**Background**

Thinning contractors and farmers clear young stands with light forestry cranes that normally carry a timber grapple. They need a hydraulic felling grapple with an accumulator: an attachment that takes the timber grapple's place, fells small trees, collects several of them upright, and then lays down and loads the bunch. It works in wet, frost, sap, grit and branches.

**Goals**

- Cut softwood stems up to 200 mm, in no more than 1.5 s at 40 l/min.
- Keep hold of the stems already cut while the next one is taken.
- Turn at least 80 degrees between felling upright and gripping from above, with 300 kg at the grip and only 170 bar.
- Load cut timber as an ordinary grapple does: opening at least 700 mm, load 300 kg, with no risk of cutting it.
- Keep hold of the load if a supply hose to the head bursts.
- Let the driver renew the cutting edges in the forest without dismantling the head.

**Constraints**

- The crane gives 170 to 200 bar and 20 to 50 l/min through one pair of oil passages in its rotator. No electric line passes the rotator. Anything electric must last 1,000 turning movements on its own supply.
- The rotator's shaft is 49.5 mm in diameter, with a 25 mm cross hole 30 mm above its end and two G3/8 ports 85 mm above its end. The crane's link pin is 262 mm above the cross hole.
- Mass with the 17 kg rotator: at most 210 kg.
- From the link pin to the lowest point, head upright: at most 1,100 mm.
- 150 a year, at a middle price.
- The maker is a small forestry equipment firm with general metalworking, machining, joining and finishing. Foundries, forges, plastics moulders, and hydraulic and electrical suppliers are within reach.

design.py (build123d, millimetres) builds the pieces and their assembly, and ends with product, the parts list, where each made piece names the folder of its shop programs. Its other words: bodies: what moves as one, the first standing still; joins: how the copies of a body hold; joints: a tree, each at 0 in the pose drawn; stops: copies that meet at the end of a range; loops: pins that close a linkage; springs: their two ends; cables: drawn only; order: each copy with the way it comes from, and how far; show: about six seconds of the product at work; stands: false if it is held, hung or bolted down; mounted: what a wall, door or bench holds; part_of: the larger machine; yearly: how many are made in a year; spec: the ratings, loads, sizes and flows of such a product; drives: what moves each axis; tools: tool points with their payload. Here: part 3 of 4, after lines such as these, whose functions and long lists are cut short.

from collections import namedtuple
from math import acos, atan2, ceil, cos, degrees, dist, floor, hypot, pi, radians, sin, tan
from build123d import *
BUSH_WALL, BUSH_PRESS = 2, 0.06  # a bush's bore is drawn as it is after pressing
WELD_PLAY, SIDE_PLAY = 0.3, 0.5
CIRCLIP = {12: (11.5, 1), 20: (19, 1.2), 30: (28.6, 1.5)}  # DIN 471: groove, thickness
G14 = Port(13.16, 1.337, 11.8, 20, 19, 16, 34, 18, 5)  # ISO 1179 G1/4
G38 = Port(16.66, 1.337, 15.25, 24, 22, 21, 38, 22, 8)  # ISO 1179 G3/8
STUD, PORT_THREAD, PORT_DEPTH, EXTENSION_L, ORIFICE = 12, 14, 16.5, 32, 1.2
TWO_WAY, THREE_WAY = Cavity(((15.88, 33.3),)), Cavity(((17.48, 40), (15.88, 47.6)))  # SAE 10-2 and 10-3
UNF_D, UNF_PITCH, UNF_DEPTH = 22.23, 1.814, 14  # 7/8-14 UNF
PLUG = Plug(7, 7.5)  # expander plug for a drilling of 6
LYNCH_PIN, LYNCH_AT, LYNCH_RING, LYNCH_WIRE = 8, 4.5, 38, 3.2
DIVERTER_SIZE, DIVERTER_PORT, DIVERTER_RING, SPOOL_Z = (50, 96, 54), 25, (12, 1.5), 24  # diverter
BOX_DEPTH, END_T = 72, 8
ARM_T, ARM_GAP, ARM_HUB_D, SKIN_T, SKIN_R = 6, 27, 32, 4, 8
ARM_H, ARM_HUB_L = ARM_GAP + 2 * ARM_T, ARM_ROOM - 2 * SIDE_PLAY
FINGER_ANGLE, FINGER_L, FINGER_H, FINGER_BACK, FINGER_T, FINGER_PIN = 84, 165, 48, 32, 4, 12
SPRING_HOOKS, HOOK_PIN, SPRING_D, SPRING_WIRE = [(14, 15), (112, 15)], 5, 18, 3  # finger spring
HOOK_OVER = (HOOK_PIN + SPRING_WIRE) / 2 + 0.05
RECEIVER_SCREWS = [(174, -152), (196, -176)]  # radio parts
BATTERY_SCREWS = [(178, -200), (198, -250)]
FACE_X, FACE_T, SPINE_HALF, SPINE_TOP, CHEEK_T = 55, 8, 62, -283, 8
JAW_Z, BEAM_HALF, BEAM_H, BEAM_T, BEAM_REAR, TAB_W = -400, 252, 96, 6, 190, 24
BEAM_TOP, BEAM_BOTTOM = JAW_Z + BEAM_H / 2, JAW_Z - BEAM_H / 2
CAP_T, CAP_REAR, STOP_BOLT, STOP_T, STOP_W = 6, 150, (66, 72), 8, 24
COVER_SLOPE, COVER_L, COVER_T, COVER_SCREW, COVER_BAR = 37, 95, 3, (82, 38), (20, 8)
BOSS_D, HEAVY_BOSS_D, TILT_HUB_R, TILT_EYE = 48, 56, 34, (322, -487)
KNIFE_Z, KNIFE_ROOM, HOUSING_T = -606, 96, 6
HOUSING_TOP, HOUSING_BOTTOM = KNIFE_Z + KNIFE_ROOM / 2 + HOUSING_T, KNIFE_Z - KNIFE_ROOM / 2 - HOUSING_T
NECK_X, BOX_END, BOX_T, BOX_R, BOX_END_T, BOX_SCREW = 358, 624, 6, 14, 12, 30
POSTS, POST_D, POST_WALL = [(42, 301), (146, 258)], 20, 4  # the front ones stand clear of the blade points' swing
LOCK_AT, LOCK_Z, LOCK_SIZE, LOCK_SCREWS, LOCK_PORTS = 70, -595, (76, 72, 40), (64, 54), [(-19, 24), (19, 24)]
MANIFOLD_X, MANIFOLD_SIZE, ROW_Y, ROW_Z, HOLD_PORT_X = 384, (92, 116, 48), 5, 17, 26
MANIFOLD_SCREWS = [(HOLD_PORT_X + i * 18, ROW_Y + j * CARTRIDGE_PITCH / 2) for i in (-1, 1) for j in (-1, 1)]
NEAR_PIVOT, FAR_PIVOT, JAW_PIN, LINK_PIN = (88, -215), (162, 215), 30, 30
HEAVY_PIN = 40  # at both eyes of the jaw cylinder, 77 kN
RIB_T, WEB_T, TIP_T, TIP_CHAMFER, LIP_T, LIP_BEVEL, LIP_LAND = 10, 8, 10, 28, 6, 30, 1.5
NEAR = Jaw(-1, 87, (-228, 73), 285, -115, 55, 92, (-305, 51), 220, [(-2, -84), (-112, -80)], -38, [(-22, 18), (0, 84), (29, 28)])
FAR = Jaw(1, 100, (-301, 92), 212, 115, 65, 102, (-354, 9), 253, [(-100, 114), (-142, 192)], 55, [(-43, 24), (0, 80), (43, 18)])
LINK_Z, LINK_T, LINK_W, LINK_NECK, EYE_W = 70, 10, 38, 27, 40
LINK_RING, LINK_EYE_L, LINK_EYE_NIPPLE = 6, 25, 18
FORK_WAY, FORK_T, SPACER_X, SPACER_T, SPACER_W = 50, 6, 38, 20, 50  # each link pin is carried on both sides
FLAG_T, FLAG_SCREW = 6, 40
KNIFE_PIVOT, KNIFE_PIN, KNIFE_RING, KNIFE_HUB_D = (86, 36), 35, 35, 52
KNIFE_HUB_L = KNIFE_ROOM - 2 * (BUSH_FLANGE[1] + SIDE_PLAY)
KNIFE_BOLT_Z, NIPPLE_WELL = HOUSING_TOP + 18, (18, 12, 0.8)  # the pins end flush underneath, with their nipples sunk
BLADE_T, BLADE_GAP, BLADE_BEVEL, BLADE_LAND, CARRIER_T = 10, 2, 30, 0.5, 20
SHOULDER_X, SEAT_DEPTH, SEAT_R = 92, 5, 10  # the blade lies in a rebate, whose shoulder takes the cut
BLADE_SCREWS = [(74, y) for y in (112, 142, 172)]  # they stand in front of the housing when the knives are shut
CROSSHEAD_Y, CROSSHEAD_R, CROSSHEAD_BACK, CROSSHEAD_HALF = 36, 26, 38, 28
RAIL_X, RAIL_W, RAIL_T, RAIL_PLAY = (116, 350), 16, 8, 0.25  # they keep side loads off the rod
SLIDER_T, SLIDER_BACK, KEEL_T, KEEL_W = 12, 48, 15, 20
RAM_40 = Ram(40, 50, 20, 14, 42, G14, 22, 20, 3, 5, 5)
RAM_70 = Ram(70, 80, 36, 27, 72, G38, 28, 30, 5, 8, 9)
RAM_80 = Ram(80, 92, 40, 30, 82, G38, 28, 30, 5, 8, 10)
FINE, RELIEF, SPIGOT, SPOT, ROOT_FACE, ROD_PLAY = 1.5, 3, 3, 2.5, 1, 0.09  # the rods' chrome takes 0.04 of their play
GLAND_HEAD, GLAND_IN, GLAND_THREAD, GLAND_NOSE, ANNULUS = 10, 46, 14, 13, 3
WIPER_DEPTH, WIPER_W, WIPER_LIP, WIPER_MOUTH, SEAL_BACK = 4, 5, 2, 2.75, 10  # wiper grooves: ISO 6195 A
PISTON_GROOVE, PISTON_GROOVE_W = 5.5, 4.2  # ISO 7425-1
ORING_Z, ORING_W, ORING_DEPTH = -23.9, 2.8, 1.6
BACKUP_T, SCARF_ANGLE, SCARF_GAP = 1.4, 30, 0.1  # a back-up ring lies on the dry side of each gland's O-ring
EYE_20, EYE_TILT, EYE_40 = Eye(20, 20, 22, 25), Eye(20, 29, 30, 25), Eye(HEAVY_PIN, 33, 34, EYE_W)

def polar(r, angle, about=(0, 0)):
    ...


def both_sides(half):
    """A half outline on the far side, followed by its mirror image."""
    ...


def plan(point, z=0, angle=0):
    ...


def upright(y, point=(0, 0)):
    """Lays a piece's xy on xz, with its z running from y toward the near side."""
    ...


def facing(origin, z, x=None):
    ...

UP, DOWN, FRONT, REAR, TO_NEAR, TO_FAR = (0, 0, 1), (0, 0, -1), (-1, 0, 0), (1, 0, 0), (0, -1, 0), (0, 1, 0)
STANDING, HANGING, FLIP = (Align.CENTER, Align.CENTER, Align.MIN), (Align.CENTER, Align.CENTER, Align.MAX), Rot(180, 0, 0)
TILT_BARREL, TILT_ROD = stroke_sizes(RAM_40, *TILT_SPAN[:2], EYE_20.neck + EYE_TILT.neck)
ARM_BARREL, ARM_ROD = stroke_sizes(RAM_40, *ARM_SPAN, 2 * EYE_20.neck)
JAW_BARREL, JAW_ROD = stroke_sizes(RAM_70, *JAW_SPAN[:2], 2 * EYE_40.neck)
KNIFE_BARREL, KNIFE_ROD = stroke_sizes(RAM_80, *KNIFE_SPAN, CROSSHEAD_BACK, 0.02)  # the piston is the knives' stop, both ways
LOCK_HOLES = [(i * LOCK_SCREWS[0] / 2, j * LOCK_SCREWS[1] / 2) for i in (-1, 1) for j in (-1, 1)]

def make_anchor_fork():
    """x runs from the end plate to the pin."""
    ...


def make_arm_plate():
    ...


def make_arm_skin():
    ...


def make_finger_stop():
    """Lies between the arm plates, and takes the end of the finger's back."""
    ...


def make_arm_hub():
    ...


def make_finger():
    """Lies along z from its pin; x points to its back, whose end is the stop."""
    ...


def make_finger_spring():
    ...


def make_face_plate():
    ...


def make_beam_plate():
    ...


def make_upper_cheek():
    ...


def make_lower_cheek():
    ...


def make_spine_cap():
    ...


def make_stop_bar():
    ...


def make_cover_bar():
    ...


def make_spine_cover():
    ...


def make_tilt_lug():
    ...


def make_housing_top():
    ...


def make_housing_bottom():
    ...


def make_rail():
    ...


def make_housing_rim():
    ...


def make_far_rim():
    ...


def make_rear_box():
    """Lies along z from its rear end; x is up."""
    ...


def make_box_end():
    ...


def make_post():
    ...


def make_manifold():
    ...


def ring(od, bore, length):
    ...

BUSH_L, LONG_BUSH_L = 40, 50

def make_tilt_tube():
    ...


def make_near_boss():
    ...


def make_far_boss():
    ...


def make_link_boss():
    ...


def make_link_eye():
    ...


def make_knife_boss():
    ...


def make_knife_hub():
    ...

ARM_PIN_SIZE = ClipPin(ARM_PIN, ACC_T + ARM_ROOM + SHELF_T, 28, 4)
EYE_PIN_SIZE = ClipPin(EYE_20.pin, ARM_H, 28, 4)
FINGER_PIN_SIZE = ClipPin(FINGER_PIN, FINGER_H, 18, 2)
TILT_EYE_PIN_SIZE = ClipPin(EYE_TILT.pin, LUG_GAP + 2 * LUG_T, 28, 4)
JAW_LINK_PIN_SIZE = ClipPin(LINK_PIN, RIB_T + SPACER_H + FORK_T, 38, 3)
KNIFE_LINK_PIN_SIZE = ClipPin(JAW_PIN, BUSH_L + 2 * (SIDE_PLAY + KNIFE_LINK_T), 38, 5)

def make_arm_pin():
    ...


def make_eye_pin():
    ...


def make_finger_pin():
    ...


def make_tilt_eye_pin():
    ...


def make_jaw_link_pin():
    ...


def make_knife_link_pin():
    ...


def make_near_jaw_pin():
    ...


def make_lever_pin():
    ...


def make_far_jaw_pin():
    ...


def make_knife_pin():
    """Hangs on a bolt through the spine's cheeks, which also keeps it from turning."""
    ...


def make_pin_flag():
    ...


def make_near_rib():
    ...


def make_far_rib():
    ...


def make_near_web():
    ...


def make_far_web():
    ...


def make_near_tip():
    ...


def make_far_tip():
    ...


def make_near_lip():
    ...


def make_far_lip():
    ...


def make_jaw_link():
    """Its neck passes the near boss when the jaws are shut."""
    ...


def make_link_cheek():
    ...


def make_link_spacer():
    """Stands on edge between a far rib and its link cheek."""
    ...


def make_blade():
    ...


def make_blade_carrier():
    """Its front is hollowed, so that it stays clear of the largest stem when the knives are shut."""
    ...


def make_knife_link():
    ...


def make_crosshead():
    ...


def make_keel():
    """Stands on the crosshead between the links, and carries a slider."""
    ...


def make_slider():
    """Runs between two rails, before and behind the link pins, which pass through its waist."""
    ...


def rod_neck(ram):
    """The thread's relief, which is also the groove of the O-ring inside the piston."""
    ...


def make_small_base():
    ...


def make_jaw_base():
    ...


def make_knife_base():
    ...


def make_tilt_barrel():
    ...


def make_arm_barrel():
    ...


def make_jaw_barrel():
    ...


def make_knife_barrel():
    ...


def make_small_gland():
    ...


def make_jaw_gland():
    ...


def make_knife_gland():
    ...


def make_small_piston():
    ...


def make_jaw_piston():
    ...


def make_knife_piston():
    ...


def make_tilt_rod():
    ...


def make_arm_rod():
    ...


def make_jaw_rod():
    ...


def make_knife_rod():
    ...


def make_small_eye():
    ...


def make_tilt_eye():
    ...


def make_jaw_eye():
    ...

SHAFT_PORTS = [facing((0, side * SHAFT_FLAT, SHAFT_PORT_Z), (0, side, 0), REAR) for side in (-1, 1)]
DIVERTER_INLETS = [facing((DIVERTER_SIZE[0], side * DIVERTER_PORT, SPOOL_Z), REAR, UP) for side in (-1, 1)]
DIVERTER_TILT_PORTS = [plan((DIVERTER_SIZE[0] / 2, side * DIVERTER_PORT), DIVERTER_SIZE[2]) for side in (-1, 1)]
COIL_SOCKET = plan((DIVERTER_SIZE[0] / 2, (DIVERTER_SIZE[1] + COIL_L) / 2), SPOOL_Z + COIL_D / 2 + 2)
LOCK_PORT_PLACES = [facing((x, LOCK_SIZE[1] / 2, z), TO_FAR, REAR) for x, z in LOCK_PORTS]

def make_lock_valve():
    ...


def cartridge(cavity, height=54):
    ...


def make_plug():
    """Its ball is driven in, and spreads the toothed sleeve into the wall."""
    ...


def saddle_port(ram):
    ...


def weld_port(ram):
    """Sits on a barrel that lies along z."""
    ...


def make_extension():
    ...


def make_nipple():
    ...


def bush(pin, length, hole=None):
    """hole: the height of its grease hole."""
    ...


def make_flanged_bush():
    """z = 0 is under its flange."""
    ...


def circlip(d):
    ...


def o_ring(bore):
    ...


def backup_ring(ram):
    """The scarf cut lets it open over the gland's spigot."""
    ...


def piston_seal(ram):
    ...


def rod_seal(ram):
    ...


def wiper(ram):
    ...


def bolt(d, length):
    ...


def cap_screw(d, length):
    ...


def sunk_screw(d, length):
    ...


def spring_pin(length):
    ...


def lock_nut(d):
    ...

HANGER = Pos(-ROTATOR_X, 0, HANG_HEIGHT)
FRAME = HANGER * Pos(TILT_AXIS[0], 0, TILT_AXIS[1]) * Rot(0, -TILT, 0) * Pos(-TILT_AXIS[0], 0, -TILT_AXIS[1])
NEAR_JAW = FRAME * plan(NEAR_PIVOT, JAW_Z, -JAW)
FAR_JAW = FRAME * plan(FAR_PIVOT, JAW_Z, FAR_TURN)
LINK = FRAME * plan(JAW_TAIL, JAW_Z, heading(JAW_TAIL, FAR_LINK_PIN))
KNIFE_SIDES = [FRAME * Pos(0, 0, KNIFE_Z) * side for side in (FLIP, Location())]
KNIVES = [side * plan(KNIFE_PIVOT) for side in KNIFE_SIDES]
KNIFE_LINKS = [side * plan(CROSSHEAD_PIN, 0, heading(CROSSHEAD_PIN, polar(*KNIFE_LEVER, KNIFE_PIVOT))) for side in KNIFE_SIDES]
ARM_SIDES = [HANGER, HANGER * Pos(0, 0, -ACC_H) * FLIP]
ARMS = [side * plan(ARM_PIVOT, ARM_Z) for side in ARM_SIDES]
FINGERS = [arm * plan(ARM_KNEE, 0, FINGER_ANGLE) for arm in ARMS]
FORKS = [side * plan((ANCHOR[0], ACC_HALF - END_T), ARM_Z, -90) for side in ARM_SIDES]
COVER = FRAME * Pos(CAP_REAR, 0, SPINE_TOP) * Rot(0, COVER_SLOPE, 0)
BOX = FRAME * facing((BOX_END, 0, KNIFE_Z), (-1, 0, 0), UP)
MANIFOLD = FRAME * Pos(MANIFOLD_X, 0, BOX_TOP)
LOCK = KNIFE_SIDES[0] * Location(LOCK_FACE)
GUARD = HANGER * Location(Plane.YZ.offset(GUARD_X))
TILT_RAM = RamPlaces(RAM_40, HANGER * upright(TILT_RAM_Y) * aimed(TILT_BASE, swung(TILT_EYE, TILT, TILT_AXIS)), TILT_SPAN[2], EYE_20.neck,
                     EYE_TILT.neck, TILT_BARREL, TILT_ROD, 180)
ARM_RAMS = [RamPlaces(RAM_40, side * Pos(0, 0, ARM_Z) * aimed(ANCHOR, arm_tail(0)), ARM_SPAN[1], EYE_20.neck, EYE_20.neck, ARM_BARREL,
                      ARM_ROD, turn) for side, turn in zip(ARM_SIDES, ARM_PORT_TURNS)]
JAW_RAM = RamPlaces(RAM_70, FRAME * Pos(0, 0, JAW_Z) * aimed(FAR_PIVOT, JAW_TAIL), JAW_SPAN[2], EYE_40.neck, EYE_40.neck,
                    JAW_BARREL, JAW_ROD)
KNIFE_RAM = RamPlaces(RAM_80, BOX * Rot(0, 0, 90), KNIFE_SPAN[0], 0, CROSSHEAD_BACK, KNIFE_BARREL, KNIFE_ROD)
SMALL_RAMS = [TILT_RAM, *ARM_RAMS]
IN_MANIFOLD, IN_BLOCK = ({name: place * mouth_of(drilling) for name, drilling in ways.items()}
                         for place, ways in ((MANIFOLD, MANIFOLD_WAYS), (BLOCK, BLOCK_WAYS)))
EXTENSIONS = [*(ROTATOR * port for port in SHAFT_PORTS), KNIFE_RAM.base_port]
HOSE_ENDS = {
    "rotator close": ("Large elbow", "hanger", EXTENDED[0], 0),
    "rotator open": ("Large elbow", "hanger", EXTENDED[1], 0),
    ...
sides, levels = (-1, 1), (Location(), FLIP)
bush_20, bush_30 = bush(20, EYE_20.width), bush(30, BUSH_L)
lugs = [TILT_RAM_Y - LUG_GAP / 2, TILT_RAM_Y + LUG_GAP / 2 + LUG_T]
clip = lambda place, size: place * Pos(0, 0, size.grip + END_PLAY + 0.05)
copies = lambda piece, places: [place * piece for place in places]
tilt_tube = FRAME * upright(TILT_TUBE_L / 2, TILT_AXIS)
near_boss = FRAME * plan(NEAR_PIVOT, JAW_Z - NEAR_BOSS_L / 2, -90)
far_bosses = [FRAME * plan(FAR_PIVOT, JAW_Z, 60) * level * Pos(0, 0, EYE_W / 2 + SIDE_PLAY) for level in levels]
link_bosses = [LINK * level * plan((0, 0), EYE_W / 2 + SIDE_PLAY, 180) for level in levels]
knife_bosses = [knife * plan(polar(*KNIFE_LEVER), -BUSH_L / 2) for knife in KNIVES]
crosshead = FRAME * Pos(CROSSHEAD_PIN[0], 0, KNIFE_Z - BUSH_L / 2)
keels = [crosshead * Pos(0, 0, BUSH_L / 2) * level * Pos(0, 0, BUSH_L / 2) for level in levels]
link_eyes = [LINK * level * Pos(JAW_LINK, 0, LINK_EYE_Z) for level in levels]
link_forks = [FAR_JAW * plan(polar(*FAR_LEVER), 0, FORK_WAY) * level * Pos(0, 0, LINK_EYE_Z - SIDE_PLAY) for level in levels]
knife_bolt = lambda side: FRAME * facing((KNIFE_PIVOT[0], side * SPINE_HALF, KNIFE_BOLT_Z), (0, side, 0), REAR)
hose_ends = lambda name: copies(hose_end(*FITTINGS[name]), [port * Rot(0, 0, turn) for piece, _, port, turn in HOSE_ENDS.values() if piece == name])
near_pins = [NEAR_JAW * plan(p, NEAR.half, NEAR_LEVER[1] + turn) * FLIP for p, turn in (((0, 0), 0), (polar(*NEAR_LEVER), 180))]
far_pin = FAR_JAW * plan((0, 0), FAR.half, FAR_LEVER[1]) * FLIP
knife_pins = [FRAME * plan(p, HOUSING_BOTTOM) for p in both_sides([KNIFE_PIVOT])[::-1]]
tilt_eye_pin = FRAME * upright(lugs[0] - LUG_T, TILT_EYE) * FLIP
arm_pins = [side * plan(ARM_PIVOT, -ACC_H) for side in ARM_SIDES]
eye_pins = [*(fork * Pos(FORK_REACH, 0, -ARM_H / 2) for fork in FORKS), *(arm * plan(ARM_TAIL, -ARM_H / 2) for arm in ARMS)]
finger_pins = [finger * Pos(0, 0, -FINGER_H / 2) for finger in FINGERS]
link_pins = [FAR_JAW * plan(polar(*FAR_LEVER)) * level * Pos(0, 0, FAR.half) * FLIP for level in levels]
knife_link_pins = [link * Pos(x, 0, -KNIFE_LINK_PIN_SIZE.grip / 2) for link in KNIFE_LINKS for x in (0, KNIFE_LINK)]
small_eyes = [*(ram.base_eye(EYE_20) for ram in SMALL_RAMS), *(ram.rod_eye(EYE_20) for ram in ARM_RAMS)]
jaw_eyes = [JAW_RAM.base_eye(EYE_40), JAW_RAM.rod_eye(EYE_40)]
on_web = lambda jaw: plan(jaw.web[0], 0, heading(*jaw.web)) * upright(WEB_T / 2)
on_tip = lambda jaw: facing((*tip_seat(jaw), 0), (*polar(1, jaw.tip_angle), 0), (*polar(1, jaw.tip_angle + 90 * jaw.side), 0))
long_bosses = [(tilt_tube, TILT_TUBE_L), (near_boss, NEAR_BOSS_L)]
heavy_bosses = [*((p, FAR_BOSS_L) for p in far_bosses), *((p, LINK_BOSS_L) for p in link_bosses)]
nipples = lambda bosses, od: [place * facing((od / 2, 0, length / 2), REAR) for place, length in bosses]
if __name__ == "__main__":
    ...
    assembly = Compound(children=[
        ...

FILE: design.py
        *copies(sunk_screw(6, 12), [GUARD * plan(p) * FLIP for p in RECEIVER_SCREWS + BATTERY_SCREWS]),  # Radio screw
        *copies(make_anchor_fork(), FORKS),  # Anchor fork
        *copies(ring(24, 13, 2.5), [fork * facing((-END_T, 0, 0), (-1, 0, 0)) for fork in FORKS]),  # Anchor washer
        *copies(bolt(12, 25), [*(fork * facing((-END_T - 2.5, 0, 0), (-1, 0, 0)) for fork in FORKS),
                               *(BOX * Pos(s * BOX_SCREW, 0, -BOX_END_T) * FLIP for s in sides)]),  # Anchor bolt
        *copies(make_arm_plate(), [arm * Pos(0, 0, z) for arm in ARMS for z in (-ARM_H / 2, ARM_GAP / 2)]),  # Arm plate
        *copies(make_arm_skin(), [arm * Pos(0, 0, -ARM_GAP / 2) for arm in ARMS]),  # Arm skin
        *copies(make_finger_stop(), [finger * facing((0, FINGER_BACK, 0), FRONT, TO_FAR) for finger in FINGERS]),  # Finger stop
        *copies(make_arm_hub(), [arm * Pos(0, 0, -ARM_HUB_L / 2) for arm in ARMS]),  # Arm hub
        *copies(make_arm_pin(), arm_pins),  # Arm pin
        *copies(make_eye_pin(), eye_pins),  # Eye pin
        *copies(make_finger(), [finger * facing((0, 0, 0), (1, 0, 0), (0, 1, 0)) for finger in FINGERS]),  # Finger
        *copies(make_finger_pin(), finger_pins),  # Finger pin
        *copies(spring_pin(35), [finger * plan(SPRING_HOOKS[0], -35 / 2) for finger in FINGERS]),  # Arm spring pin
        *copies(spring_pin(50), [finger * plan(SPRING_HOOKS[1], -25) for finger in FINGERS]),  # Finger spring pin
        *copies(make_finger_spring(), [finger * plan(SPRING_HOOKS[0]) * facing((-HOOK_OVER, 0, 0), REAR, TO_FAR) for finger in FINGERS]),  # Finger spring
        FRAME * Location(Plane.YZ.offset(FACE_X)) * make_face_plate(),  # Face plate-1
        *copies(make_beam_plate(), [FRAME * Pos(0, 0, z) for z in (BEAM_TOP - BEAM_T, BEAM_BOTTOM)]),  # Beam plate
        *copies(make_upper_cheek(), [FRAME * upright(y) for y in (CHEEK_T - SPINE_HALF, SPINE_HALF)]),  # Upper cheek
        *copies(make_lower_cheek(), [FRAME * upright(y) for y in (CHEEK_T - SPINE_HALF, SPINE_HALF)]),  # Lower cheek
        FRAME * Pos(0, 0, SPINE_TOP) * make_spine_cap(),  # Spine cap-1
        FRAME * Pos(STOP_BOLT[0], 0, SPINE_TOP + CAP_T) * make_stop_bar(),  # Stop bar-1
        *copies(bolt(8, 25), [FRAME * plan(p, SPINE_TOP + CAP_T + STOP_T) for p in both_sides([STOP_BOLT])]),  # Stop bolt
        *copies(lock_nut(8), [FRAME * plan(p, SPINE_TOP) * FLIP for p in both_sides([STOP_BOLT])]),  # Stop nut
        COVER * Pos(COVER_SCREW[0], 0, -COVER_BAR[1]) * make_cover_bar(),  # Cover bar-1
        COVER * make_spine_cover(),  # Spine cover-1
        *copies(bolt(6, 12), [COVER * plan(p, COVER_T) for p in both_sides([COVER_SCREW])]),  # Cover bolt
        tilt_tube * make_tilt_tube(),  # Tilt tube-1
        *copies(make_tilt_lug(), [FRAME * upright(y) for y in lugs]),  # Tilt lug
        tilt_eye_pin * make_tilt_eye_pin(),  # Tilt eye pin-1
        near_boss * make_near_boss(),  # Near boss-1
        *copies(make_far_boss(), far_bosses),  # Far boss
        FRAME * Pos(0, 0, HOUSING_TOP - HOUSING_T) * make_housing_top(),  # Housing top-1
        FRAME * Pos(0, 0, HOUSING_BOTTOM) * make_housing_bottom(),  # Housing bottom-1
        *copies(make_rail(), [side * Pos(RAIL_X[0], s * KNIFE_PIVOT[1], KNIFE_ROOM / 2 - RAIL_T) for side in KNIFE_SIDES for s in sides]),  # Rail
        KNIFE_SIDES[0] * make_housing_rim(),  # Housing rim-1
        KNIFE_SIDES[1] * make_far_rim(),  # Far rim-1
        BOX * make_rear_box(),  # Rear box-1
        BOX * Pos(0, 0, -BOX_END_T) * make_box_end(),  # Box end-1
        *copies(make_post(), [FRAME * plan(p, HOUSING_BOTTOM + HOUSING_T) for p in both_sides(POSTS)]),  # Post
        *copies(bolt(10, 120), [FRAME * plan(p, HOUSING_BOTTOM) * FLIP for p in both_sides(POSTS)]),  # Post bolt
        *copies(lock_nut(10), [FRAME * plan(p, HOUSING_TOP) for p in both_sides(POSTS)]),  # Post nut
        MANIFOLD * make_manifold(),  # Manifold-1
        *copies(cap_screw(6, 55), [MANIFOLD * plan(p, MANIFOLD_SIZE[2]) for p in MANIFOLD_SCREWS]),  # Manifold screw
        *copies(make_plug(), [IN_MANIFOLD["close link"], IN_MANIFOLD["pilot link"], IN_BLOCK["rod link"], IN_BLOCK["reduced link"]]),  # Plug
        *copies(cartridge(TWO_WAY), [IN_MANIFOLD["knife sequence"], IN_MANIFOLD["jaw sequence"], IN_BLOCK["arm sequence"]]),  # Sequence cartridge
        *copies(cartridge(THREE_WAY), [IN_MANIFOLD["jaw holding"], IN_BLOCK["arm holding"]]),  # Holding cartridge
        IN_BLOCK["reducer"] * cartridge(TWO_WAY),  # Reducing cartridge-1

        LOCK * make_lock_valve(),  # Lock valve-1
        *copies(bolt(5, 45), [LOCK * plan(p, LOCK_SIZE[2]) for p in LOCK_HOLES]),  # Lock bolt
        *copies(make_near_rib(), [NEAR_JAW * Pos(0, 0, z) for z in (NEAR.half - RIB_T, -NEAR.half)]),  # Near rib
        NEAR_JAW * on_web(NEAR) * make_near_web(),  # Near web-1
        NEAR_JAW * on_tip(NEAR) * make_near_tip(),  # Near tip-1
        NEAR_JAW * plan(NEAR.throat, NEAR.half, NEAR.lip_angle) * make_near_lip(),  # Near lip-1
        *copies(make_far_rib(), [FAR_JAW * Pos(0, 0, z) for z in (FAR.half - RIB_T, -FAR.half)]),  # Far rib
        FAR_JAW * on_web(FAR) * make_far_web(),  # Far web-1
        FAR_JAW * on_tip(FAR) * make_far_tip(),  # Far tip-1
        FAR_JAW * plan(FAR.throat, FAR.half, FAR.lip_angle) * make_far_lip(),  # Far lip-1
        *copies(make_link_spacer(), [fork * facing((SPACER_X, 0, 0), REAR, UP) for fork in link_forks]),  # Link spacer
        *copies(make_link_cheek(), [fork * Pos(0, 0, -FORK_T) for fork in link_forks]),  # Link cheek
        *copies(make_jaw_link_pin(), link_pins),  # Jaw link pin
        *copies(make_jaw_link(), [LINK * level * Pos(0, 0, LINK_Z - LINK_T / 2) for level in levels]),  # Jaw link
        *copies(make_link_boss(), link_bosses),  # Link boss
        *copies(make_link_eye(), link_eyes),  # Link eye
        *copies(bush(LINK_PIN, LINK_EYE_L, LINK_EYE_NIPPLE), link_eyes),  # Short bush 30
        near_pins[0] * make_near_jaw_pin(),  # Near jaw pin-1
        near_pins[1] * make_lever_pin(),  # Lever pin-1
        far_pin * make_far_jaw_pin(),  # Far jaw pin-1
        *copies(make_knife_pin(), knife_pins),  # Knife pin
        *copies(make_pin_flag(), [pin * Pos(0, 0, -FLAG_T) for pin in (*near_pins, far_pin)]),  # Pin flag
        *copies(bolt(8, 16), [pin * Pos(FLAG_SCREW, 0, -FLAG_T) * FLIP for pin in (*near_pins, far_pin)]),  # Flag bolt
        knife_bolt(-1) * bolt(10, 140),  # Knife bolt-1
        knife_bolt(1) * lock_nut(10),  # Knife nut-1
        *copies(make_blade(), [knife * Pos(0, 0, BLADE_GAP / 2) for knife in KNIVES]),  # Blade
        *copies(make_blade_carrier(), [knife * Pos(0, 0, BLADE_GAP / 2 + SEAT_DEPTH - CARRIER_T) for knife in KNIVES]),  # Blade carrier
        *copies(bolt(12, 25), [knife * plan(p, BLADE_GAP / 2 + BLADE_T) for knife in KNIVES for p in BLADE_SCREWS]),  # Blade screw
        *copies(make_knife_hub(), [knife * Pos(0, 0, -KNIFE_HUB_L / 2) for knife in KNIVES]),  # Knife hub
        *copies(make_flanged_bush(), [knife * level * Pos(0, 0, KNIFE_HUB_L / 2) for knife in KNIVES for level in levels]),  # Bush 35
        *copies(make_knife_boss(), knife_bosses),  # Knife boss
        *copies(make_knife_link(), [link * level * Pos(0, 0, BUSH_L / 2 + SIDE_PLAY) for link in KNIFE_LINKS for level in levels]),  # Knife link
        *copies(make_knife_link_pin(), knife_link_pins),  # Knife link pin
        crosshead * make_crosshead(),  # Crosshead-1
        *copies(make_keel(), keels),  # Keel
        *copies(make_slider(), [keel * Pos(0, 0, KEEL_T) for keel in keels]),  # Slider
        *copies(make_small_base(), [ram.base for ram in SMALL_RAMS]),  # Small base
        TILT_RAM.barrel * make_tilt_barrel(),  # Tilt barrel-1
        *copies(make_arm_barrel(), [ram.barrel for ram in ARM_RAMS]),  # Arm barrel
        TILT_RAM.saddle * weld_port(RAM_40),  # Tilt port-1
        *copies(weld_port(RAM_40), [ram.saddle for ram in ARM_RAMS]),  # Arm port
        TILT_RAM.gland * make_small_gland(),  # Tilt gland-1
        *copies(make_small_gland(), [ram.gland for ram in ARM_RAMS]),  # Arm gland
        *copies(make_small_piston(), [ram.rod for ram in SMALL_RAMS]),  # Small piston
        TILT_RAM.rod * make_tilt_rod(),  # Tilt rod-1
        *copies(make_arm_rod(), [ram.rod for ram in ARM_RAMS]),  # Arm rod
        *copies(make_small_eye(), small_eyes),  # Small eye
        TILT_RAM.rod_eye(EYE_TILT) * make_tilt_eye(),  # Tilt eye-1
        *copies(o_ring(RAM_40.bore - 2 * ORING_DEPTH), [ram.o_ring for ram in SMALL_RAMS]),  # Small O-ring
        *copies(backup_ring(RAM_40), [ram.backup_ring for ram in SMALL_RAMS]),  # Small back-up ring
        *copies(o_ring(rod_neck(RAM_40)), [ram.piston_ring for ram in SMALL_RAMS]),  # Small piston O-ring
        *copies(rod_seal(RAM_40), [ram.rod_seal for ram in SMALL_RAMS]),  # Small rod seal
        *copies(wiper(RAM_40), [ram.wiper for ram in SMALL_RAMS]),  # Small wiper
        *copies(piston_seal(RAM_40), [ram.piston_seal for ram in SMALL_RAMS]),  # Small piston seal
        JAW_RAM.base * make_jaw_base(),  # Jaw base-1
        JAW_RAM.barrel * make_jaw_barrel(),  # Jaw barrel-1
        JAW_RAM.saddle * weld_port(RAM_70),  # Jaw port-1
        JAW_RAM.gland * make_jaw_gland(),  # Jaw gland-1
        JAW_RAM.rod * make_jaw_piston(),  # Jaw piston-1
        JAW_RAM.rod * make_jaw_rod(),  # Jaw rod-1
        *copies(make_jaw_eye(), jaw_eyes),  # Jaw eye
        JAW_RAM.o_ring * o_ring(RAM_70.bore - 2 * ORING_DEPTH),  # Jaw O-ring-1
        JAW_RAM.backup_ring * backup_ring(RAM_70),  # Jaw back-up ring-1
        JAW_RAM.piston_ring * o_ring(rod_neck(RAM_70)),  # Jaw piston O-ring-1
        JAW_RAM.rod_seal * rod_seal(RAM_70),  # Jaw rod seal-1
        JAW_RAM.wiper * wiper(RAM_70),  # Jaw wiper-1
        JAW_RAM.piston_seal * piston_seal(RAM_70),  # Jaw piston seal-1
        KNIFE_RAM.base * make_knife_base(),  # Knife base-1
        KNIFE_RAM.barrel * make_knife_barrel(),  # Knife barrel-1
        KNIFE_RAM.saddle * weld_port(RAM_80),  # Knife port-1
        KNIFE_RAM.gland * make_knife_gland(),  # Knife gland-1
        KNIFE_RAM.rod * make_knife_piston(),  # Knife piston-1
        KNIFE_RAM.rod * make_knife_rod(),  # Knife rod-1
        KNIFE_RAM.o_ring * o_ring(RAM_80.bore - 2 * ORING_DEPTH),  # Knife O-ring-1
        KNIFE_RAM.backup_ring * backup_ring(RAM_80),  # Knife back-up ring-1
        KNIFE_RAM.piston_ring * o_ring(rod_neck(RAM_80)),  # Knife piston O-ring-1
        KNIFE_RAM.rod_seal * rod_seal(RAM_80),  # Knife rod seal-1
        KNIFE_RAM.wiper * wiper(RAM_80),  # Knife wiper-1
        KNIFE_RAM.piston_seal * piston_seal(RAM_80),  # Knife piston seal-1
        *copies(bush_20, [*small_eyes, TILT_RAM.rod_eye(EYE_TILT)]),  # Bush 20
        *copies(bush_20, [arm * level * Pos(0, 0, 1) for arm in ARMS for level in levels]),  # Bush 20
        *copies(bush_30, [place * Pos(0, 0, z) for place, length in long_bosses for z in (0, length - BUSH_L)]),  # Bush 30
        *copies(bush(HEAVY_PIN, LONG_BUSH_L, LONG_BUSH_L / 2), [place * Pos(0, 0, (length - LONG_BUSH_L) / 2) for place, length in heavy_bosses]),  # Long bush 40
        *copies(bush(HEAVY_PIN, EYE_W), jaw_eyes),  # Bush 40
        *copies(bush_30, [*knife_bosses, *(crosshead * Pos(0, s * CROSSHEAD_Y, 0) for s in sides)]),  # Bush 30
        *copies(make_nipple(), [*nipples(long_bosses, BOSS_D), *nipples(heavy_bosses, HEAVY_BOSS_D),
                                *(pin * Pos(0, 0, NIPPLE_WELL[1]) * FLIP for pin in knife_pins),
                                *(place * facing((BOSS_D / 2, 0, LINK_EYE_NIPPLE), REAR) for place in link_eyes)]),  # Grease nipple
        *copies(circlip(12), [clip(p, FINGER_PIN_SIZE) for p in finger_pins]),  # Circlip 12
        *copies(circlip(20), [*(clip(p, EYE_PIN_SIZE) for p in eye_pins), *(clip(p, ARM_PIN_SIZE) for p in arm_pins),
                              clip(tilt_eye_pin, TILT_EYE_PIN_SIZE)]),  # Circlip 20
        *copies(circlip(30), [*(clip(p, KNIFE_LINK_PIN_SIZE) for p in knife_link_pins), *(clip(p, JAW_LINK_PIN_SIZE) for p in link_pins)]),  # Circlip 30
        *copies(make_extension(), EXTENSIONS),  # Extension
        *hose_ends("Small elbow"),  # Small elbow
        *hose_ends("Throttle elbow"),  # Throttle elbow
        *hose_ends("Small hose end"),  # Small hose end
        *hose_ends("Large elbow"),  # Large elbow
        *hose_ends("Large hose end"),  # Large hose end
        *hose_ends("Large bend"),  # Large bend
    ])


# ---- The product
def at(place, *point):
    return list((place * Pos(*point, *(0,) * (3 - len(point)))).position)


def way(place, *vector):
    return [a - b for a, b in zip(at(place, *vector), at(place))]


def c(piece, *numbers):
    """The names of copies; the first one if no number is given."""
    return [f"{piece}-{number}" for number in numbers or (1,)]


def upto(piece, last, first=1):
    return c(piece, *range(first, last + 1))


def joined(kind, these, those):
    return [[a, b, kind] for a in these for b in those]


def paired(kind, these, those):
    return [[a, b, kind] for a, b in zip(these, those)]


def put(copies, place=None, vector=UP, travel=60):
    return {"put": copies, "from": way(place, *vector), "travel": travel} if place else {"put": copies}


def slid(copies, place, *moves):
    return {"put": copies, "path": [way(place, *move) for move in moves]}


def group(name, *steps):
    return {"group": name, "steps": list(steps)}


def copies_of(*steps):
    return [copy for step in steps for copy in (copies_of(*step["steps"]) if "group" in step else step["put"]) if copy[0] != "@"]


def end_copy(name):
    piece = HOSE_ENDS[name][0]
    return c(piece, [key for key, (kind, *_) in HOSE_ENDS.items() if kind == piece].index(name) + 1)


def connected(*names, travel=60):
    """Hose ends go in along their ports."""
    return [put(end_copy(name), HOSE_ENDS[name][2], UP, travel) for name in names]


SIDE_NAMES = ("near", "far")

# Pieces
S355, S235, WEAR, ALLOY, IRON = "structural steel S355", "mild steel S235", "wear steel 450 HB", "alloy steel 42CrMo4", "cast iron"
ALUMINIUM = "aluminium 6061-T6"
BLACK, RED, ZINC = "black paint", "#d8141c paint", "zinc steel"
MADE = {
    (S355, ZINC): "Socket, Socket flange, Pin keeper, Accumulator top, Accumulator bottom, Accumulator wall, Stem guide, Shelf, End plate, Radio guard, Anchor fork, "
    "Arm plate, Arm skin, Finger stop, Arm hub, Stop bar, Spine cover, Manifold, Pin flag",
    (ALUMINIUM, "aluminium"): "Valve block",
    (S235, ZINC): "Finger",
    (S235, BLACK): "Valve tray",
    (WEAR, BLACK): "Hanger side, Housing top, Housing bottom, Slider",
    (S355, BLACK): "Hanger nose, Pin stop, Roof, Roof lug, Face plate, Beam plate, Upper cheek, Lower cheek, Spine cap, Cover bar, Tilt tube, Tilt lug, Near boss, Far boss, "
    "Rail, Housing rim, Far rim, Rear box, Box end, Post, Blade carrier, Knife hub, Knife boss, Knife link, Crosshead, Keel, "
    "Small base, Arm barrel, Small eye, Jaw base, Jaw barrel, Jaw eye, Knife base, Knife barrel",
    (S355, RED): "Jaw link, Link boss, Link eye, Link spacer, Tilt barrel, Tilt eye",
    (WEAR, RED): "Near rib, Near web, Near tip, Near lip, Far rib, Far web, Far tip, Far lip, Link cheek",
    (WEAR, "blackened steel"): "Blade",
    (S355, "chrome"): "Tilt rod, Arm rod, Jaw rod, Knife rod",
    (IRON, BLACK): "Arm gland, Jaw gland, Knife gland",
    (IRON, RED): "Tilt gland",
    (IRON, "cast iron"): "Small piston, Jaw piston, Knife piston",
    (ALLOY, ZINC): "Socket pin, Tilt pin, Tilt base pin, Tilt eye pin, Arm pin, Eye pin, Finger pin, Near jaw pin, Lever pin, Far jaw pin, Jaw link pin, Knife pin, "
    "Knife link pin",  # bought as tempered bar, 36 HRC
    ("spring steel", "blackened steel"): "Finger spring",
}
# Screws are grade 10.9. Those without a lock nut, the glands and the pistons are set with threadlocker, which joins leaves out
STANDARD = {
    "Flange screw": "ISO10642 M12x40", "Blade screw": "ISO4017 M12x25", "Roof screw": "ISO7380 M10x30", "Side screw": "ISO7380 M8x20",
    "Keeper screw": "ISO7380 M10x16", "Radio screw": "ISO10642 M6x12",
    "Block screw": "ISO4762 M8x25", "Diverter screw": "ISO4762 M6x65", "Manifold screw": "ISO4762 M6x55",
    "Anchor bolt": "ISO4017 M12x25", "Stop bolt": "ISO4017 M8x25", "Cover bolt": "ISO4017 M6x12",
    "Post bolt": "ISO4017 M10x120", "Lock bolt": "ISO4017 M5x45", "Flag bolt": "ISO4017 M8x16", "Knife bolt": "ISO4017 M10x140",
    "Stop nut": "ISO7040 M8", "Post nut": "ISO7040 M10", "Knife nut": "ISO7040 M10", "Tilt nut": "ISO7040 M20",
    "Anchor washer": "ISO7089 M12", "Side washer": "ISO7089 M8",
}


def thread(male, d, pitch, place, length):
    """Runs from the origin of place down its z."""
    return {"male": male, "d": d, "pitch": pitch, "from": at(place), "to": at(place, 0, 0, -length)}


def port_threads(port, places):
    return [thread(False, port.d, port.pitch, place, PORT_THREAD) for place in places]


def bought(name, material, finish, grams=None, **more):
    return {"bought": name, "material": material, "finish": finish, **({"grams": grams} if grams else {}), **more}


def fitting(name, port, grams, sockets=()):
    """ISO 1179-2 studs, with the seal ring in their shoulder."""
    threads = [thread(True, port.d, port.pitch, Location(), STUD), *port_threads(port, sockets)]
    return bought(f"{name}, stud with NBR face seal", "steel", ZINC, grams, threads=threads)


def valve(name, grams):
    return bought(f"{name}, 50 l/min, 350 bar", "steel", ZINC, grams, threads=[thread(True, UNF_D, UNF_PITCH, Location(), UNF_DEPTH - 2)])


ROTATOR_NAME = "hydraulic rotator 3 t with vane motor, 700 N m, shaft 49.5, two oil passages"
DIVERTER_NAME = "6/2 solenoid diverter 12 V 30 W, 50 l/min, 280 bar, flange type, with two 210 bar shock valves"
pieces = {name: {"folder": name.lower().replace(" ", "_"), "material": material, "finish": finish}
          for (material, finish), names in MADE.items() for name in names.split(", ")}
pieces |= {name: {"bought": size, "finish": ZINC} for name, size in STANDARD.items()}
pieces |= {
    "Rotator housing": bought(ROTATOR_NAME, "ductile iron", BLACK, 14000),
    "Rotator shaft": bought(ROTATOR_NAME, "steel", "steel", 3000, threads=port_threads(G38, SHAFT_PORTS)),
    "Diverter": bought(DIVERTER_NAME, "ductile iron", ZINC, 2300, threads=[
        *port_threads(G14, DIVERTER_TILT_PORTS), *port_threads(G38, DIVERTER_INLETS), thread(False, 3, 0.5, COIL_SOCKET, 8)]),
    "Lock valve": bought("shut-off valve G3/8 with knob, 250 bar", "steel", BLACK, 1500, threads=port_threads(G38, LOCK_PORT_PLACES)),
    "Sequence cartridge": valve("sequence cartridge SAE 10-2, vented, with reverse check, 50 to 210 bar", 200),
    "Holding cartridge": valve("counterbalance cartridge SAE 10-3, pilot 3 to 1, 70 to 280 bar", 230),
    "Reducing cartridge": valve("reducing cartridge SAE 10-2, vented, with reverse check, 20 to 70 bar", 200),
    "Receiver": bought("radio receiver 12 V with fused 5 A output, IP67", "PA6", "dark grey plastic", 120,
                       threads=[thread(False, 6, 1, plan(p) * FLIP, 10) for p in RECEIVER_SCREWS]),
    "Battery": bought("LiFePO4 battery pack 12 V 2 Ah with protection board and thermistor, IP67", "PA6", "black plastic", 280,
                      threads=[thread(False, 6, 1, plan(p) * FLIP, 10) for p in BATTERY_SCREWS]),
    "Plug": bought(f"expander plug {PLUG.d}, 350 bar", "steel", ZINC, 2),
    "Extension": fitting("extension G3/8 male to female", G38, 60, [Pos(0, 0, EXTENSION_L)]),
    "Throttle elbow": fitting(f"swivel hose end G1/4, 90 degrees, with {ORIFICE} orifice", G14, 65),
    "Small elbow": fitting("swivel hose end G1/4, 90 degrees", G14, 65),
    "Small hose end": fitting("swivel hose end G1/4, straight", G14, 50),
    "Large elbow": fitting("swivel hose end G3/8, 90 degrees", G38, 120),
    "Large bend": fitting("swivel hose end G3/8, 45 degrees", G38, 110),
    "Large hose end": fitting("swivel hose end G3/8, straight", G38, 90),
    "Grease nipple": bought("DIN 71412 grease nipple M6", "steel", ZINC, 3, threads=[thread(True, 6, 1, Location(), 5)]),
    "Arm spring pin": bought("ISO 8752 spring pin 5 x 35", "spring steel", "blackened steel"),
    "Finger spring pin": bought("ISO 8752 spring pin 5 x 50", "spring steel", "blackened steel"),
    "Tilt washer": bought("DIN 7349 heavy washer M20", "steel", ZINC),
    "Coil plug": bought("DIN 43650 plug with cable gland and M3 screw", "PA6", "black plastic", 25,
                        threads=[thread(True, 3, 0.5, Location(), 6)]),
    "Grommet": bought("cable grommet 7 in 20.6 x 10", "rubber EPDM", "black rubber"),
    "Lynch pin": bought(f"DIN 11023 lynch pin {LYNCH_PIN}", "steel", ZINC),
    "Lynch ring": bought(f"DIN 11023 lynch pin {LYNCH_PIN}", "spring steel", ZINC, flexible=True),
    "Flange O-ring": bought(f"O-ring {DIVERTER_RING[0]} x 2", "rubber NBR", "black rubber"),
}
pieces |= {name: bought(f"{kind} bush {d}/{d + 2 * BUSH_WALL} x {length}, graphite plugged", "phosphor bronze", "bronze") for name, kind, d, length in (
    ("Bush 20", "plain", EYE_20.pin, EYE_20.width), ("Short bush 30", "plain", LINK_PIN, LINK_EYE_L), ("Bush 30", "plain", JAW_PIN, BUSH_L),
    ("Bush 35", "flanged", KNIFE_PIN, BUSH_L), ("Bush 40", "plain", HEAVY_PIN, EYE_W), ("Long bush 40", "plain", HEAVY_PIN, LONG_BUSH_L))}
pieces |= {f"Circlip {d}": bought(f"DIN 471 circlip {d} x {t}", "spring steel", "blackened steel", flexible=True) for d, (_, t) in CIRCLIP.items()}
for size, ram, rods, barrels in (("Small", RAM_40, {"Tilt": TILT_ROD, "Arm": ARM_ROD}, {"Tilt": TILT_BARREL, "Arm": ARM_BARREL}),
                                 ("Jaw", RAM_70, {"Jaw": JAW_ROD}, {"Jaw": JAW_BARREL}),
                                 ("Knife", RAM_80, {"Knife": KNIFE_ROD}, {"Knife": KNIFE_BARREL})):
    pieces[f"{size} O-ring"] = bought(f"O-ring {ram.bore - 2 * ORING_DEPTH:g} x 2", "rubber NBR", "black rubber")
    pieces[f"{size} back-up ring"] = bought(f"back-up ring {ram.bore - 2 * ORING_DEPTH:g}/{ram.bore} x {BACKUP_T}, scarf cut", "PTFE", "white plastic",
                                            flexible=True)
    pieces[f"{size} piston O-ring"] = bought(f"O-ring {rod_neck(ram):g} x 2", "rubber NBR", "black rubber")
    pieces[f"{size} rod seal"] = bought(f"rod seal {ram.rod}/{ram.rod + 2 * ram.seal:g}, 400 bar", "rubber NBR", "black rubber")
    pieces[f"{size} piston seal"] = bought(f"piston seal {ram.bore}/{ram.bore - 2 * PISTON_GROOVE:g}, 400 bar", "rubber NBR", "black rubber")
    pieces[f"{size} wiper"] = bought(f"wiper {ram.rod}/{ram.rod + 2 * WIPER_DEPTH:g}", "rubber NBR", "black rubber")
    pieces[f"{size} piston"]["threads"] = [thread(False, ram.rod_thread, FINE, Pos(0, 0, -RELIEF), ram.piston - RELIEF)]
    for name in rods:
        pieces[f"{name} gland"] |= {"folder": f"{size.lower()}_gland", "threads": [thread(True, ram.gland_thread, FINE, Pos(0, 0, -RELIEF), GLAND_THREAD - RELIEF - 1)]}
        pieces[f"{name} rod"]["threads"] = [thread(True, ram.rod_thread, FINE, Pos(0, 0, -RELIEF), ram.piston - RELIEF - 1)]
        pieces[f"{name} barrel"]["threads"] = [thread(False, ram.gland_thread, FINE, Pos(0, 0, barrels[name]), GLAND_THREAD)]
        pieces[f"{name} port"] = bought(f"weld-on port {'G1/4' if ram.port is G14 else 'G3/8'} for {ram.od} tube", S355, pieces[f"{name} barrel"]["finish"],
                                        threads=port_threads(ram.port, [saddle_port(ram)]))


# Cylinders: the barrel and the rod are welded first; the seals pass the barrel's thread in a fitting sleeve
def cylinder(name, ram, size, n, barrel, rod, base_eye, base_bushes, rod_eye, rod_bushes, eye_size, rod_eye_size, guides=()):
    """The steps that build one cylinder, its joins, and the copies of its barrel and of its rod."""
    base, piston = c(f"{size} base", n), c(f"{size} piston", n)
    gland, port = ([barrel[0].replace("barrel", part)] for part in ("gland", "port"))
    o_ring, backup, rod_seal, wiper, piston_seal = (c(f"{size} {part}", n) for part in ("O-ring", "back-up ring", "rod seal", "wiper", "piston seal"))
    shell = [put(barrel), put(port, ram.rod_port, UP, 30), put(base, ram.base, DOWN, 30)]
    shell += [put(base_eye, ram.base, DOWN, 30), put(base_bushes, ram.base_eye(eye_size))] if base_eye else []
    cap = group(f"{name} gland", put(gland), put(backup, ram.gland, DOWN, 40), put(o_ring, ram.gland, DOWN, 40),
                put(rod_seal, ram.gland, UP, 30), put(wiper, ram.gland, UP, 20))
    plunger = group(f"{name} piston", put(piston), put(piston_seal, ram.rod, DOWN, 30))
    stem = [put(rod), put(rod_eye, ram.rod, UP, 30), *guides, put(rod_bushes, ram.rod_eye(rod_eye_size) if rod_eye_size else FRAME)]
    piston_ring = put(c(f"{size} piston O-ring", n), ram.rod, DOWN, 40)
    inside = group(f"{name} inside", *stem, cap, put([f"@{name} gland"], ram.rod, DOWN, 350), piston_ring, plunger,
                   put([f"@{name} piston"], ram.rod, DOWN, 50))
    steps = [*shell, inside, put([f"@{name} inside"], ram.rod, UP, 260)]
    joins = [*joined("weld", base, barrel + base_eye), *joined("weld", barrel, port), *joined("weld", rod_eye, rod),
             *joined("press", base_eye, base_bushes), *joined("press", rod_eye, rod_bushes)]
    return steps, joins, copies_of(*shell, cap), copies_of(*stem, piston_ring, plunger)


guide_steps = [put(c(piece, n), FRAME, side) for n, side in ((1, UP), (2, DOWN)) for piece in ("Keel", "Slider")]
tilt_steps, tilt_joins, tilt_shell, tilt_stem = cylinder("tilt", TILT_RAM, "Small", 1, c("Tilt barrel"), c("Tilt rod"), c("Small eye"),
                                                         c("Bush 20"), c("Tilt eye"), c("Bush 20", 6), EYE_20, EYE_TILT)
jaw_steps, jaw_joins, jaw_shell, jaw_stem = cylinder("jaw", JAW_RAM, "Jaw", 1, c("Jaw barrel"), c("Jaw rod"), c("Jaw eye"), c("Bush 40"),
                                                     c("Jaw eye", 2), c("Bush 40", 2), EYE_40, EYE_40)
knife_steps, knife_joins, knife_shell, knife_stem = cylinder("knife", KNIFE_RAM, "Knife", 1, c("Knife barrel"), c("Knife rod"), [], [],
                                                             c("Crosshead"), c("Bush 30", 7, 8), None, None, guide_steps)
bodies = {"crane": c("Rotator housing"), "hanger": [], "frame": []}
joins = [*tilt_joins, *jaw_joins, *knife_joins, *joined("weld", c("Crosshead"), upto("Keel", 2)), *paired("weld", upto("Keel", 2), upto("Slider", 2))]

# Frame: MAG welded, with the posts bolted in as spacers; line-bored, painted, then bushed
cheeks, beams, rims = upto("Lower cheek", 2), upto("Beam plate", 2), c("Housing rim") + c("Far rim")
frame_steps = [
    put(c("Housing bottom")), put(c("Rail", 1, 2), FRAME), put(rims, FRAME, UP, 110), put(c("Rear box"), FRAME, UP, 110),
    put(c("Box end"), FRAME, REAR), put(upto("Post", 4), FRAME, UP, 110),
    group("housing top", put(c("Housing top")), put(c("Rail", 3, 4), FRAME, DOWN)), put(["@housing top"], FRAME),
    put(upto("Post bolt", 4), FRAME, DOWN, 130), put(upto("Post nut", 4), FRAME, UP, 30),
    put(cheeks, FRAME), put(c("Tilt tube"), FRAME, TO_NEAR, 260), put(upto("Tilt lug", 2), FRAME, TO_NEAR, 110),
    put(c("Beam plate", 2), FRAME), put(c("Near boss"), FRAME, UP, 100), put(c("Beam plate"), FRAME),
    put(c("Face plate"), FRAME, FRONT, 120),
    put(c("Far boss", 2), FRAME, UP, 220), put(c("Far boss"), FRAME), put(upto("Upper cheek", 2), FRAME, UP, 90),
    put(c("Cover bar"), COVER), put(c("Spine cap"), FRAME),
    put(c("Bush 30"), FRAME, TO_FAR), put(c("Bush 30", 2), FRAME, TO_NEAR), put(c("Bush 30", 4) + c("Long bush 40"), FRAME),
    slid(c("Bush 30", 3), FRAME, (0, 0, -45), (-200, 0, 0)), slid(c("Long bush 40", 2), FRAME, (0, 0, -61), (200, 0, 0)),
    put(c("Grease nipple"), FRAME, REAR, 20), put(c("Grease nipple", 2), FRAME, TO_NEAR, 20),
    put(c("Grease nipple", 3, 4), FRAME * Rot(0, 0, 60), REAR, 20),
    put(c("Stop bar"), FRAME), put(upto("Stop bolt", 2), FRAME), put(upto("Stop nut", 2), FRAME, DOWN, 20), put(c("Spine cover"), COVER),
    put(upto("Cover bolt", 2), COVER),
]
joins += [
    *joined("weld", c("Housing bottom"), rims + c("Rear box") + c("Box end")), *joined("weld", c("Rear box"), c("Box end") + rims),
    *joined("weld", c("Housing top"), rims + cheeks + c("Rear box") + c("Face plate")),
    *joined("weld", c("Housing bottom"), c("Rail", 1, 2)), *joined("weld", c("Housing top"), c("Rail", 3, 4)),
    *joined("weld", c("Tilt tube"), cheeks + upto("Tilt lug", 2)), *joined("weld", cheeks[:1], c("Tilt lug", 2)),
    *joined("weld", c("Beam plate", 2), cheeks), *joined("weld", c("Beam plate"), upto("Upper cheek", 2)),
    *joined("weld", beams, c("Near boss") + c("Face plate")),
    *paired("weld", beams, upto("Far boss", 2)), *joined("weld", c("Face plate"), cheeks + upto("Upper cheek", 2)),
    *joined("weld", upto("Upper cheek", 2), c("Spine cap") + c("Cover bar")),
    *joined("press", c("Tilt tube"), c("Bush 30", 1, 2)), *joined("press", c("Near boss"), c("Bush 30", 3, 4)),
    *paired("press", upto("Far boss", 2), upto("Long bush 40", 2)),
]

# Knives: built onto their cylinder, and slid into the housing from the front
for k, (side, knife, link) in enumerate(zip(SIDE_NAMES, KNIVES, KNIFE_LINKS)):
    n, pair = k + 1, (2 * k + 1, 2 * k + 2)
    blade = group(
        f"{side} knife", put(c("Blade carrier", n)), put(c("Knife hub", n) + c("Knife boss", n), knife, DOWN, 80),
        put(c("Bush 35", pair[0]), knife), put(c("Bush 35", pair[1]), knife, DOWN),
        put(c("Bush 30", 5 + k), knife), put(c("Blade", n), knife), put(upto("Blade screw", 3 * n, 3 * k + 1), knife))
    knife_steps += [
        put(c("Knife link", *pair), KNIFE_SIDES[k], TO_FAR), put(c("Knife link pin", pair[0]), link, DOWN, 90),
        put(c("Circlip 30", pair[0]), link, UP, 20),
        blade, put([f"@{side} knife"], KNIFE_SIDES[k], (-0.6, 0.8, 0), 300), put(c("Knife link pin", pair[1]), link, DOWN, 90), put(c("Circlip 30", pair[1]), link, UP, 20)]
    bodies[f"{side} knife"] = copies_of(blade)
    bodies[f"{side} knife link"] = c("Knife link", *pair) + c("Knife link pin", *pair) + c("Circlip 30", *pair)
    joins += [
        *joined("weld", c("Blade carrier", n), c("Knife hub", n) + c("Knife boss", n)),
        *joined("press", c("Knife hub", n), c("Bush 35", *pair)),
        *joined("press", c("Knife boss", n), c("Bush 30", 5 + k)), *paired("snap", c("Circlip 30", *pair), c("Knife link pin", *pair))]


def flagged(pin, n, place, screw):
    """A pin with its flag welded on, pushed in and bolted."""
    joins.append([*pin, *c("Pin flag", n), "weld"])
    return [group(f"flagged pin {n}", put(pin), put(c("Pin flag", n), place, DOWN, 20)),
            put([f"@flagged pin {n}"], place, DOWN, 220), put(screw, place, DOWN, 30)]


housing_steps = [
    put(c("Anchor bolt", 3, 4), FRAME, REAR), put(upto("Knife pin", 2), FRAME, DOWN, 150), put(c("Knife bolt"), FRAME, TO_NEAR, 400),
    put(c("Knife nut"), FRAME, TO_FAR, 30), put(c("Grease nipple", 7, 8), FRAME, DOWN, 30),
    group("manifold", put(c("Manifold")), put(c("Plug"), FRAME, TO_NEAR, 30), put(c("Plug", 2), FRAME, TO_FAR, 30),
          put(c("Sequence cartridge", 1, 2) + c("Holding cartridge"), FRAME, REAR)),
    put(["@manifold"], FRAME), put(upto("Manifold screw", 4), FRAME), put(c("Extension", 3), KNIFE_RAM.base_port),
    *connected("manifold knife rod", "knife base", "knife rod"),
]
lock_steps = [*connected("manifold knife base"), group("lock valve", put(c("Lock valve")), *connected("lock out", "lock in")),
              put(["@lock valve"], LOCK), put(upto("Lock bolt", 4), LOCK)]
frame_fittings = connected("manifold close", "manifold open", "manifold jaw base", "manifold jaw rod", travel=40)
jaw_fittings = [slid(end_copy("jaw base"), JAW_RAM.base_port, (0, 0, 15), (-40, 0, 0), (0, 0, 200)), *connected("jaw rod", travel=450)]

# Jaws
link_steps = [
    group(
        f"link {n}", put(c("Jaw link", n)), put(c("Link boss", n), LINK * level, DOWN), put(c("Link eye", n), LINK * level),
        put(c("Long bush 40", 2 + n) + c("Short bush 30", n), LINK * level),
        put(c("Grease nipple", 4 + n), LINK, FRONT, 20), put(c("Grease nipple", 8 + n), LINK, REAR, 20))
    for n, level in ((1, Location()), (2, FLIP))]
jaws = {}
for name, place, jaw in (("Near", NEAR_JAW, NEAR), ("Far", FAR_JAW, FAR)):
    ribs, web, tip, edge = upto(f"{name} rib", 2), c(f"{name} web"), c(f"{name} tip"), c(f"{name} lip")
    forks = [put(c(piece, n), place, side, 30) for piece in ("Link spacer", "Link cheek") for n, side in ((1, DOWN), (2, UP)) if jaw is FAR]
    jaws[name] = group(f"{name.lower()} jaw", put(ribs[1:]), put(web, place, UP, 200), put(ribs[:1], place),
                       put(tip, place, (*polar(1, jaw.tip_angle), 0)), put(edge, place), *forks)
    joins += [*joined("weld", ribs, web + tip), *joined("weld", ribs[:1], edge)]
near_pin_steps = [*flagged(c("Near jaw pin"), 1, FRAME * FLIP, c("Flag bolt")),
                  *flagged(c("Lever pin"), 2, FRAME * FLIP, c("Flag bolt", 2))]
far_pin_steps = [
    *flagged(c("Far jaw pin"), 3, FRAME * FLIP, c("Flag bolt", 3)), put(c("Jaw link pin"), FRAME),
    slid(c("Jaw link pin", 2), FRAME, (0, 0, -47.5), (-300, 0, 0)),
    slid(c("Circlip 30", 5), FRAME, (0, 0, -6), (-200, 0, 0)), slid(c("Circlip 30", 6), FRAME, (0, 0, 6), (-200, 0, 0))]
joins += [
    *paired("weld", upto("Link spacer", 2) * 2, upto("Far rib", 2) + upto("Link cheek", 2)),
    *paired("weld", upto("Jaw link", 2) * 2, upto("Link boss", 2) + upto("Link eye", 2)),
    *paired("press", upto("Link boss", 2) + upto("Link eye", 2), c("Long bush 40", 3, 4) + upto("Short bush 30", 2)),
    *paired("snap", c("Circlip 30", 5, 6), upto("Jaw link pin", 2))]

# Hanger: one MAG welded box. The valves slide in from the rear on their tray, with the hoses of their front, side and top ports
# already tight; those hoses' other ends, and the ports at the rear, stay within a spanner's reach
hanger_steps = [
    group(
        "hanger", put(c("Hanger nose")), put(upto("Hanger side", 2), HANGER, REAR), put(c("Pin stop"), HANGER, TO_NEAR),
        group("roof", put(c("Roof")), put(upto("Roof lug", 2), HANGER, DOWN)), put(["@roof"], HANGER, UP, 100)),
    put(["@hanger"], HANGER, UP, 350), put(c("Roof screw"), HANGER, TO_NEAR), put(c("Roof screw", 2, 3), HANGER, TO_FAR),
    put(c("Tilt pin"), HANGER, TO_NEAR, 300), put(c("Tilt washer"), HANGER, TO_FAR), put(c("Tilt nut"), HANGER, TO_FAR),
    group(
        "valves", put(c("Valve block")), put(c("Plug", 3), HANGER, TO_NEAR, 30), put(c("Plug", 4), HANGER, TO_FAR, 30),
        put(c("Sequence cartridge", 3) + c("Holding cartridge", 2) + c("Reducing cartridge"), HANGER, DOWN),
        put(upto("Flange O-ring", 2), HANGER), put(c("Diverter"), HANGER), put(upto("Diverter screw", 4) + c("Coil plug"), HANGER, UP, 80),
        *connected("block close", "block open", "block near arm base", "block far arm base", "diverter tilt rod", "diverter tilt base"),
        put(c("Valve tray"), HANGER, DOWN, 80), put(upto("Block screw", 2), HANGER, DOWN)),
    put(["@valves"], HANGER, REAR, 300),
    *(put(c(name, *pair), HANGER, side) for name in ("Side washer", "Side screw") for pair, side in (((1, 2), TO_NEAR), ((3, 4), TO_FAR))),
]
tilt_fittings = [*connected("tilt base"), slid(end_copy("tilt rod"), TILT_RAM.rod_port, (0, 0, 15), (30, 0, 0), (0, -60, 0), (0, 0, -300))]
keeper_steps = [
    group("keeper", put(c("Pin keeper")), put(c("Tilt base pin"), HANGER, TO_FAR)), put(["@keeper"], HANGER, TO_NEAR, 90),
    put(c("Roof screw", 4) + c("Keeper screw"), HANGER, TO_NEAR),
    put(c("Grommet"), HANGER, TO_FAR, 30)]
tilt_eye_steps = [put(c("Tilt eye pin"), HANGER, TO_NEAR), put(c("Circlip 20", 7), HANGER, TO_FAR, 20)]
joins += [*joined("weld", c("Hanger nose") + c("Roof"), upto("Hanger side", 2)), *joined("weld", c("Roof"), upto("Roof lug", 2)),
          *joined("weld", c("Pin keeper"), c("Tilt base pin")), *joined("weld", c("Hanger side"), c("Pin stop")),
          *paired("press", c("Manifold") * 2 + c("Valve block") * 2, upto("Plug", 4))]

# Accumulator
wall, shelves, ends = c("Accumulator wall"), upto("Shelf", 2), upto("End plate", 2)
accumulator_steps = [
    put(c("Accumulator bottom")), put(wall, HANGER, UP, 140), put(shelves, HANGER, REAR, 90), put(ends, HANGER, REAR, 90),
    put(c("Accumulator top"), HANGER),
    put(c("Stem guide"), HANGER), put(c("Radio guard"), HANGER, DOWN)]
joins += [
    *joined("weld", wall, c("Accumulator bottom") + c("Accumulator top") + shelves), *paired("weld", shelves, ends),
    *paired("weld", ends, c("Accumulator top") + c("Accumulator bottom")), *joined("weld", c("Accumulator top"), c("Stem guide")),
    *joined("weld", c("Accumulator bottom"), c("Radio guard")),
    *paired("snap", upto("Circlip 20", 7), upto("Eye pin", 4) + upto("Arm pin", 2) + c("Tilt eye pin"))]
bodies["hanger"] += copies_of(*accumulator_steps)
for k, (side, place, finger, ram) in enumerate(zip(SIDE_NAMES, ARM_SIDES, FINGERS, ARM_RAMS)):
    n, plates, bushes = k + 1, c("Arm plate", 2 * k + 1, 2 * k + 2), c("Bush 20", 7 + 2 * k, 8 + 2 * k)
    steps, ram_joins, shell, stem = cylinder(
        f"{side} arm", ram, "Small", n + 1, c("Arm barrel", n), c("Arm rod", n), c("Small eye", n + 1), c("Bush 20", n + 1),
        c("Small eye", n + 3), c("Bush 20", n + 3), EYE_20, EYE_20)
    fork = [put(c("Anchor fork", n), place, TO_FAR), put(c("Eye pin", n), place, DOWN), put(c("Circlip 20", n), place, UP, 20)]
    between = c("Arm hub", n) + c("Arm skin", n) + c("Finger stop", n)
    arm = [put(plates[:1]), put(between, place), put(plates[1:], place), put(bushes[:1], place), put(bushes[1:], place, DOWN)]
    knuckle = [put(c("Finger", n), finger, REAR, 200), put(c("Finger pin", n), place, DOWN), put(c("Circlip 12", n), place, UP, 20)]
    spring = [put(c("Finger spring", n), finger, REAR), put(c("Arm spring pin", n), place)]
    tail = [put(c("Eye pin", n + 2), place, DOWN), put(c("Circlip 20", n + 2), place, UP, 20)]
    held = [put(c("Arm pin", n), place, DOWN, 80), put(c("Circlip 20", n + 4), place, UP, 8)]
    anchored = [put(c("Anchor washer", n), place, TO_FAR), put(c("Anchor bolt", n), place, TO_FAR)]
    accumulator_steps += [
        group(f"{side} arm", *arm, *spring, *knuckle, put(c("Finger spring pin", n), place)), slid([f"@{side} arm"], place, (-60, -300, 0)), *held,
        group(f"{side} arm cylinder", *steps, *fork), put([f"@{side} arm cylinder"], place, REAR, 300), *anchored, *tail]
    bodies["hanger"] += copies_of(*fork, *held, *anchored)
    bodies[f"{side} arm"] = copies_of(*arm, *spring, *knuckle[1:], *tail)
    bodies[f"{side} finger"] = c("Finger", n) + c("Finger spring pin", n)
    bodies[f"{side} arm barrel"], bodies[f"{side} arm rod"] = shell, stem
    joins += [
        *ram_joins, *joined("weld", plates, between), *joined("press", c("Arm hub", n), bushes),
        *joined("press", c("Arm spring pin", n), plates),
        *joined("press", c("Finger spring pin", n), c("Finger", n)), *joined("snap", c("Circlip 12", n), c("Finger pin", n))]
accumulator_steps += connected("near arm rod", "far arm rod")
top_steps = [
    put(c("Receiver") + c("Battery"), HANGER, TO_FAR, 100), put(upto("Radio screw", 4), HANGER, FRONT, 30),
    group("socket", put(c("Socket flange")), put(c("Socket"), HANGER)), put(["@socket"], HANGER), put(upto("Flange screw", 4), HANGER)]
rotator_steps = [put(c("Socket pin"), HANGER, TO_FAR, 90), put(c("Lynch pin") + c("Lynch ring"), HANGER, UP, 40),
                 put(c("Extension"), HANGER, TO_NEAR, 30), put(c("Extension", 2), HANGER, TO_FAR, 30)]
joins += [*joined("weld", c("Socket flange"), c("Socket")), *joined("snap", c("Lynch ring"), c("Socket pin"))]

order = [
    *frame_steps, group("knives", *knife_steps), put(["@knives"], FRAME, FRONT, 700), *housing_steps,
    group("jaw cylinder", *jaw_steps), slid(["@jaw cylinder"], FRAME, (18, 0, 0), (0, -650, 0)),
    *link_steps, slid(["@link 1", "@link 2"], FRAME, (20, 0, 0), (0, -220, 0), (20, 0, 0), (0, -450, 0)),
    jaws["Far"], put(["@far jaw"], FRAME, (-0.7, 0.7, 0), 400), *far_pin_steps,
    jaws["Near"], slid(["@near jaw"], FRAME, (-8, -170, 0), (58, -120, 0), (0, -300, 0)), *near_pin_steps,
    *hanger_steps, *jaw_fittings, group("tilt cylinder", *tilt_steps), put(["@tilt cylinder"], HANGER, REAR, 500), *keeper_steps,
    *tilt_eye_steps, *tilt_fittings, *lock_steps, *frame_fittings,
    group("accumulator", *accumulator_steps), put(["@accumulator"], HANGER, UP, 300),
    *connected("near arm base", "far arm base", "block near arm rod", "block far arm rod", travel=100), *top_steps,
    put(c("Rotator housing") + c("Rotator shaft"), HANGER, UP, 100), *rotator_steps,
    *connected("rotator close", "rotator open", "diverter close", "diverter open", travel=120),
]
bodies["hanger"] += c("Rotator shaft") + copies_of(*hanger_steps, *keeper_steps, *top_steps, *rotator_steps)
bodies["frame"] += knife_shell + copies_of(*frame_steps, *housing_steps, *tilt_eye_steps, *lock_steps)
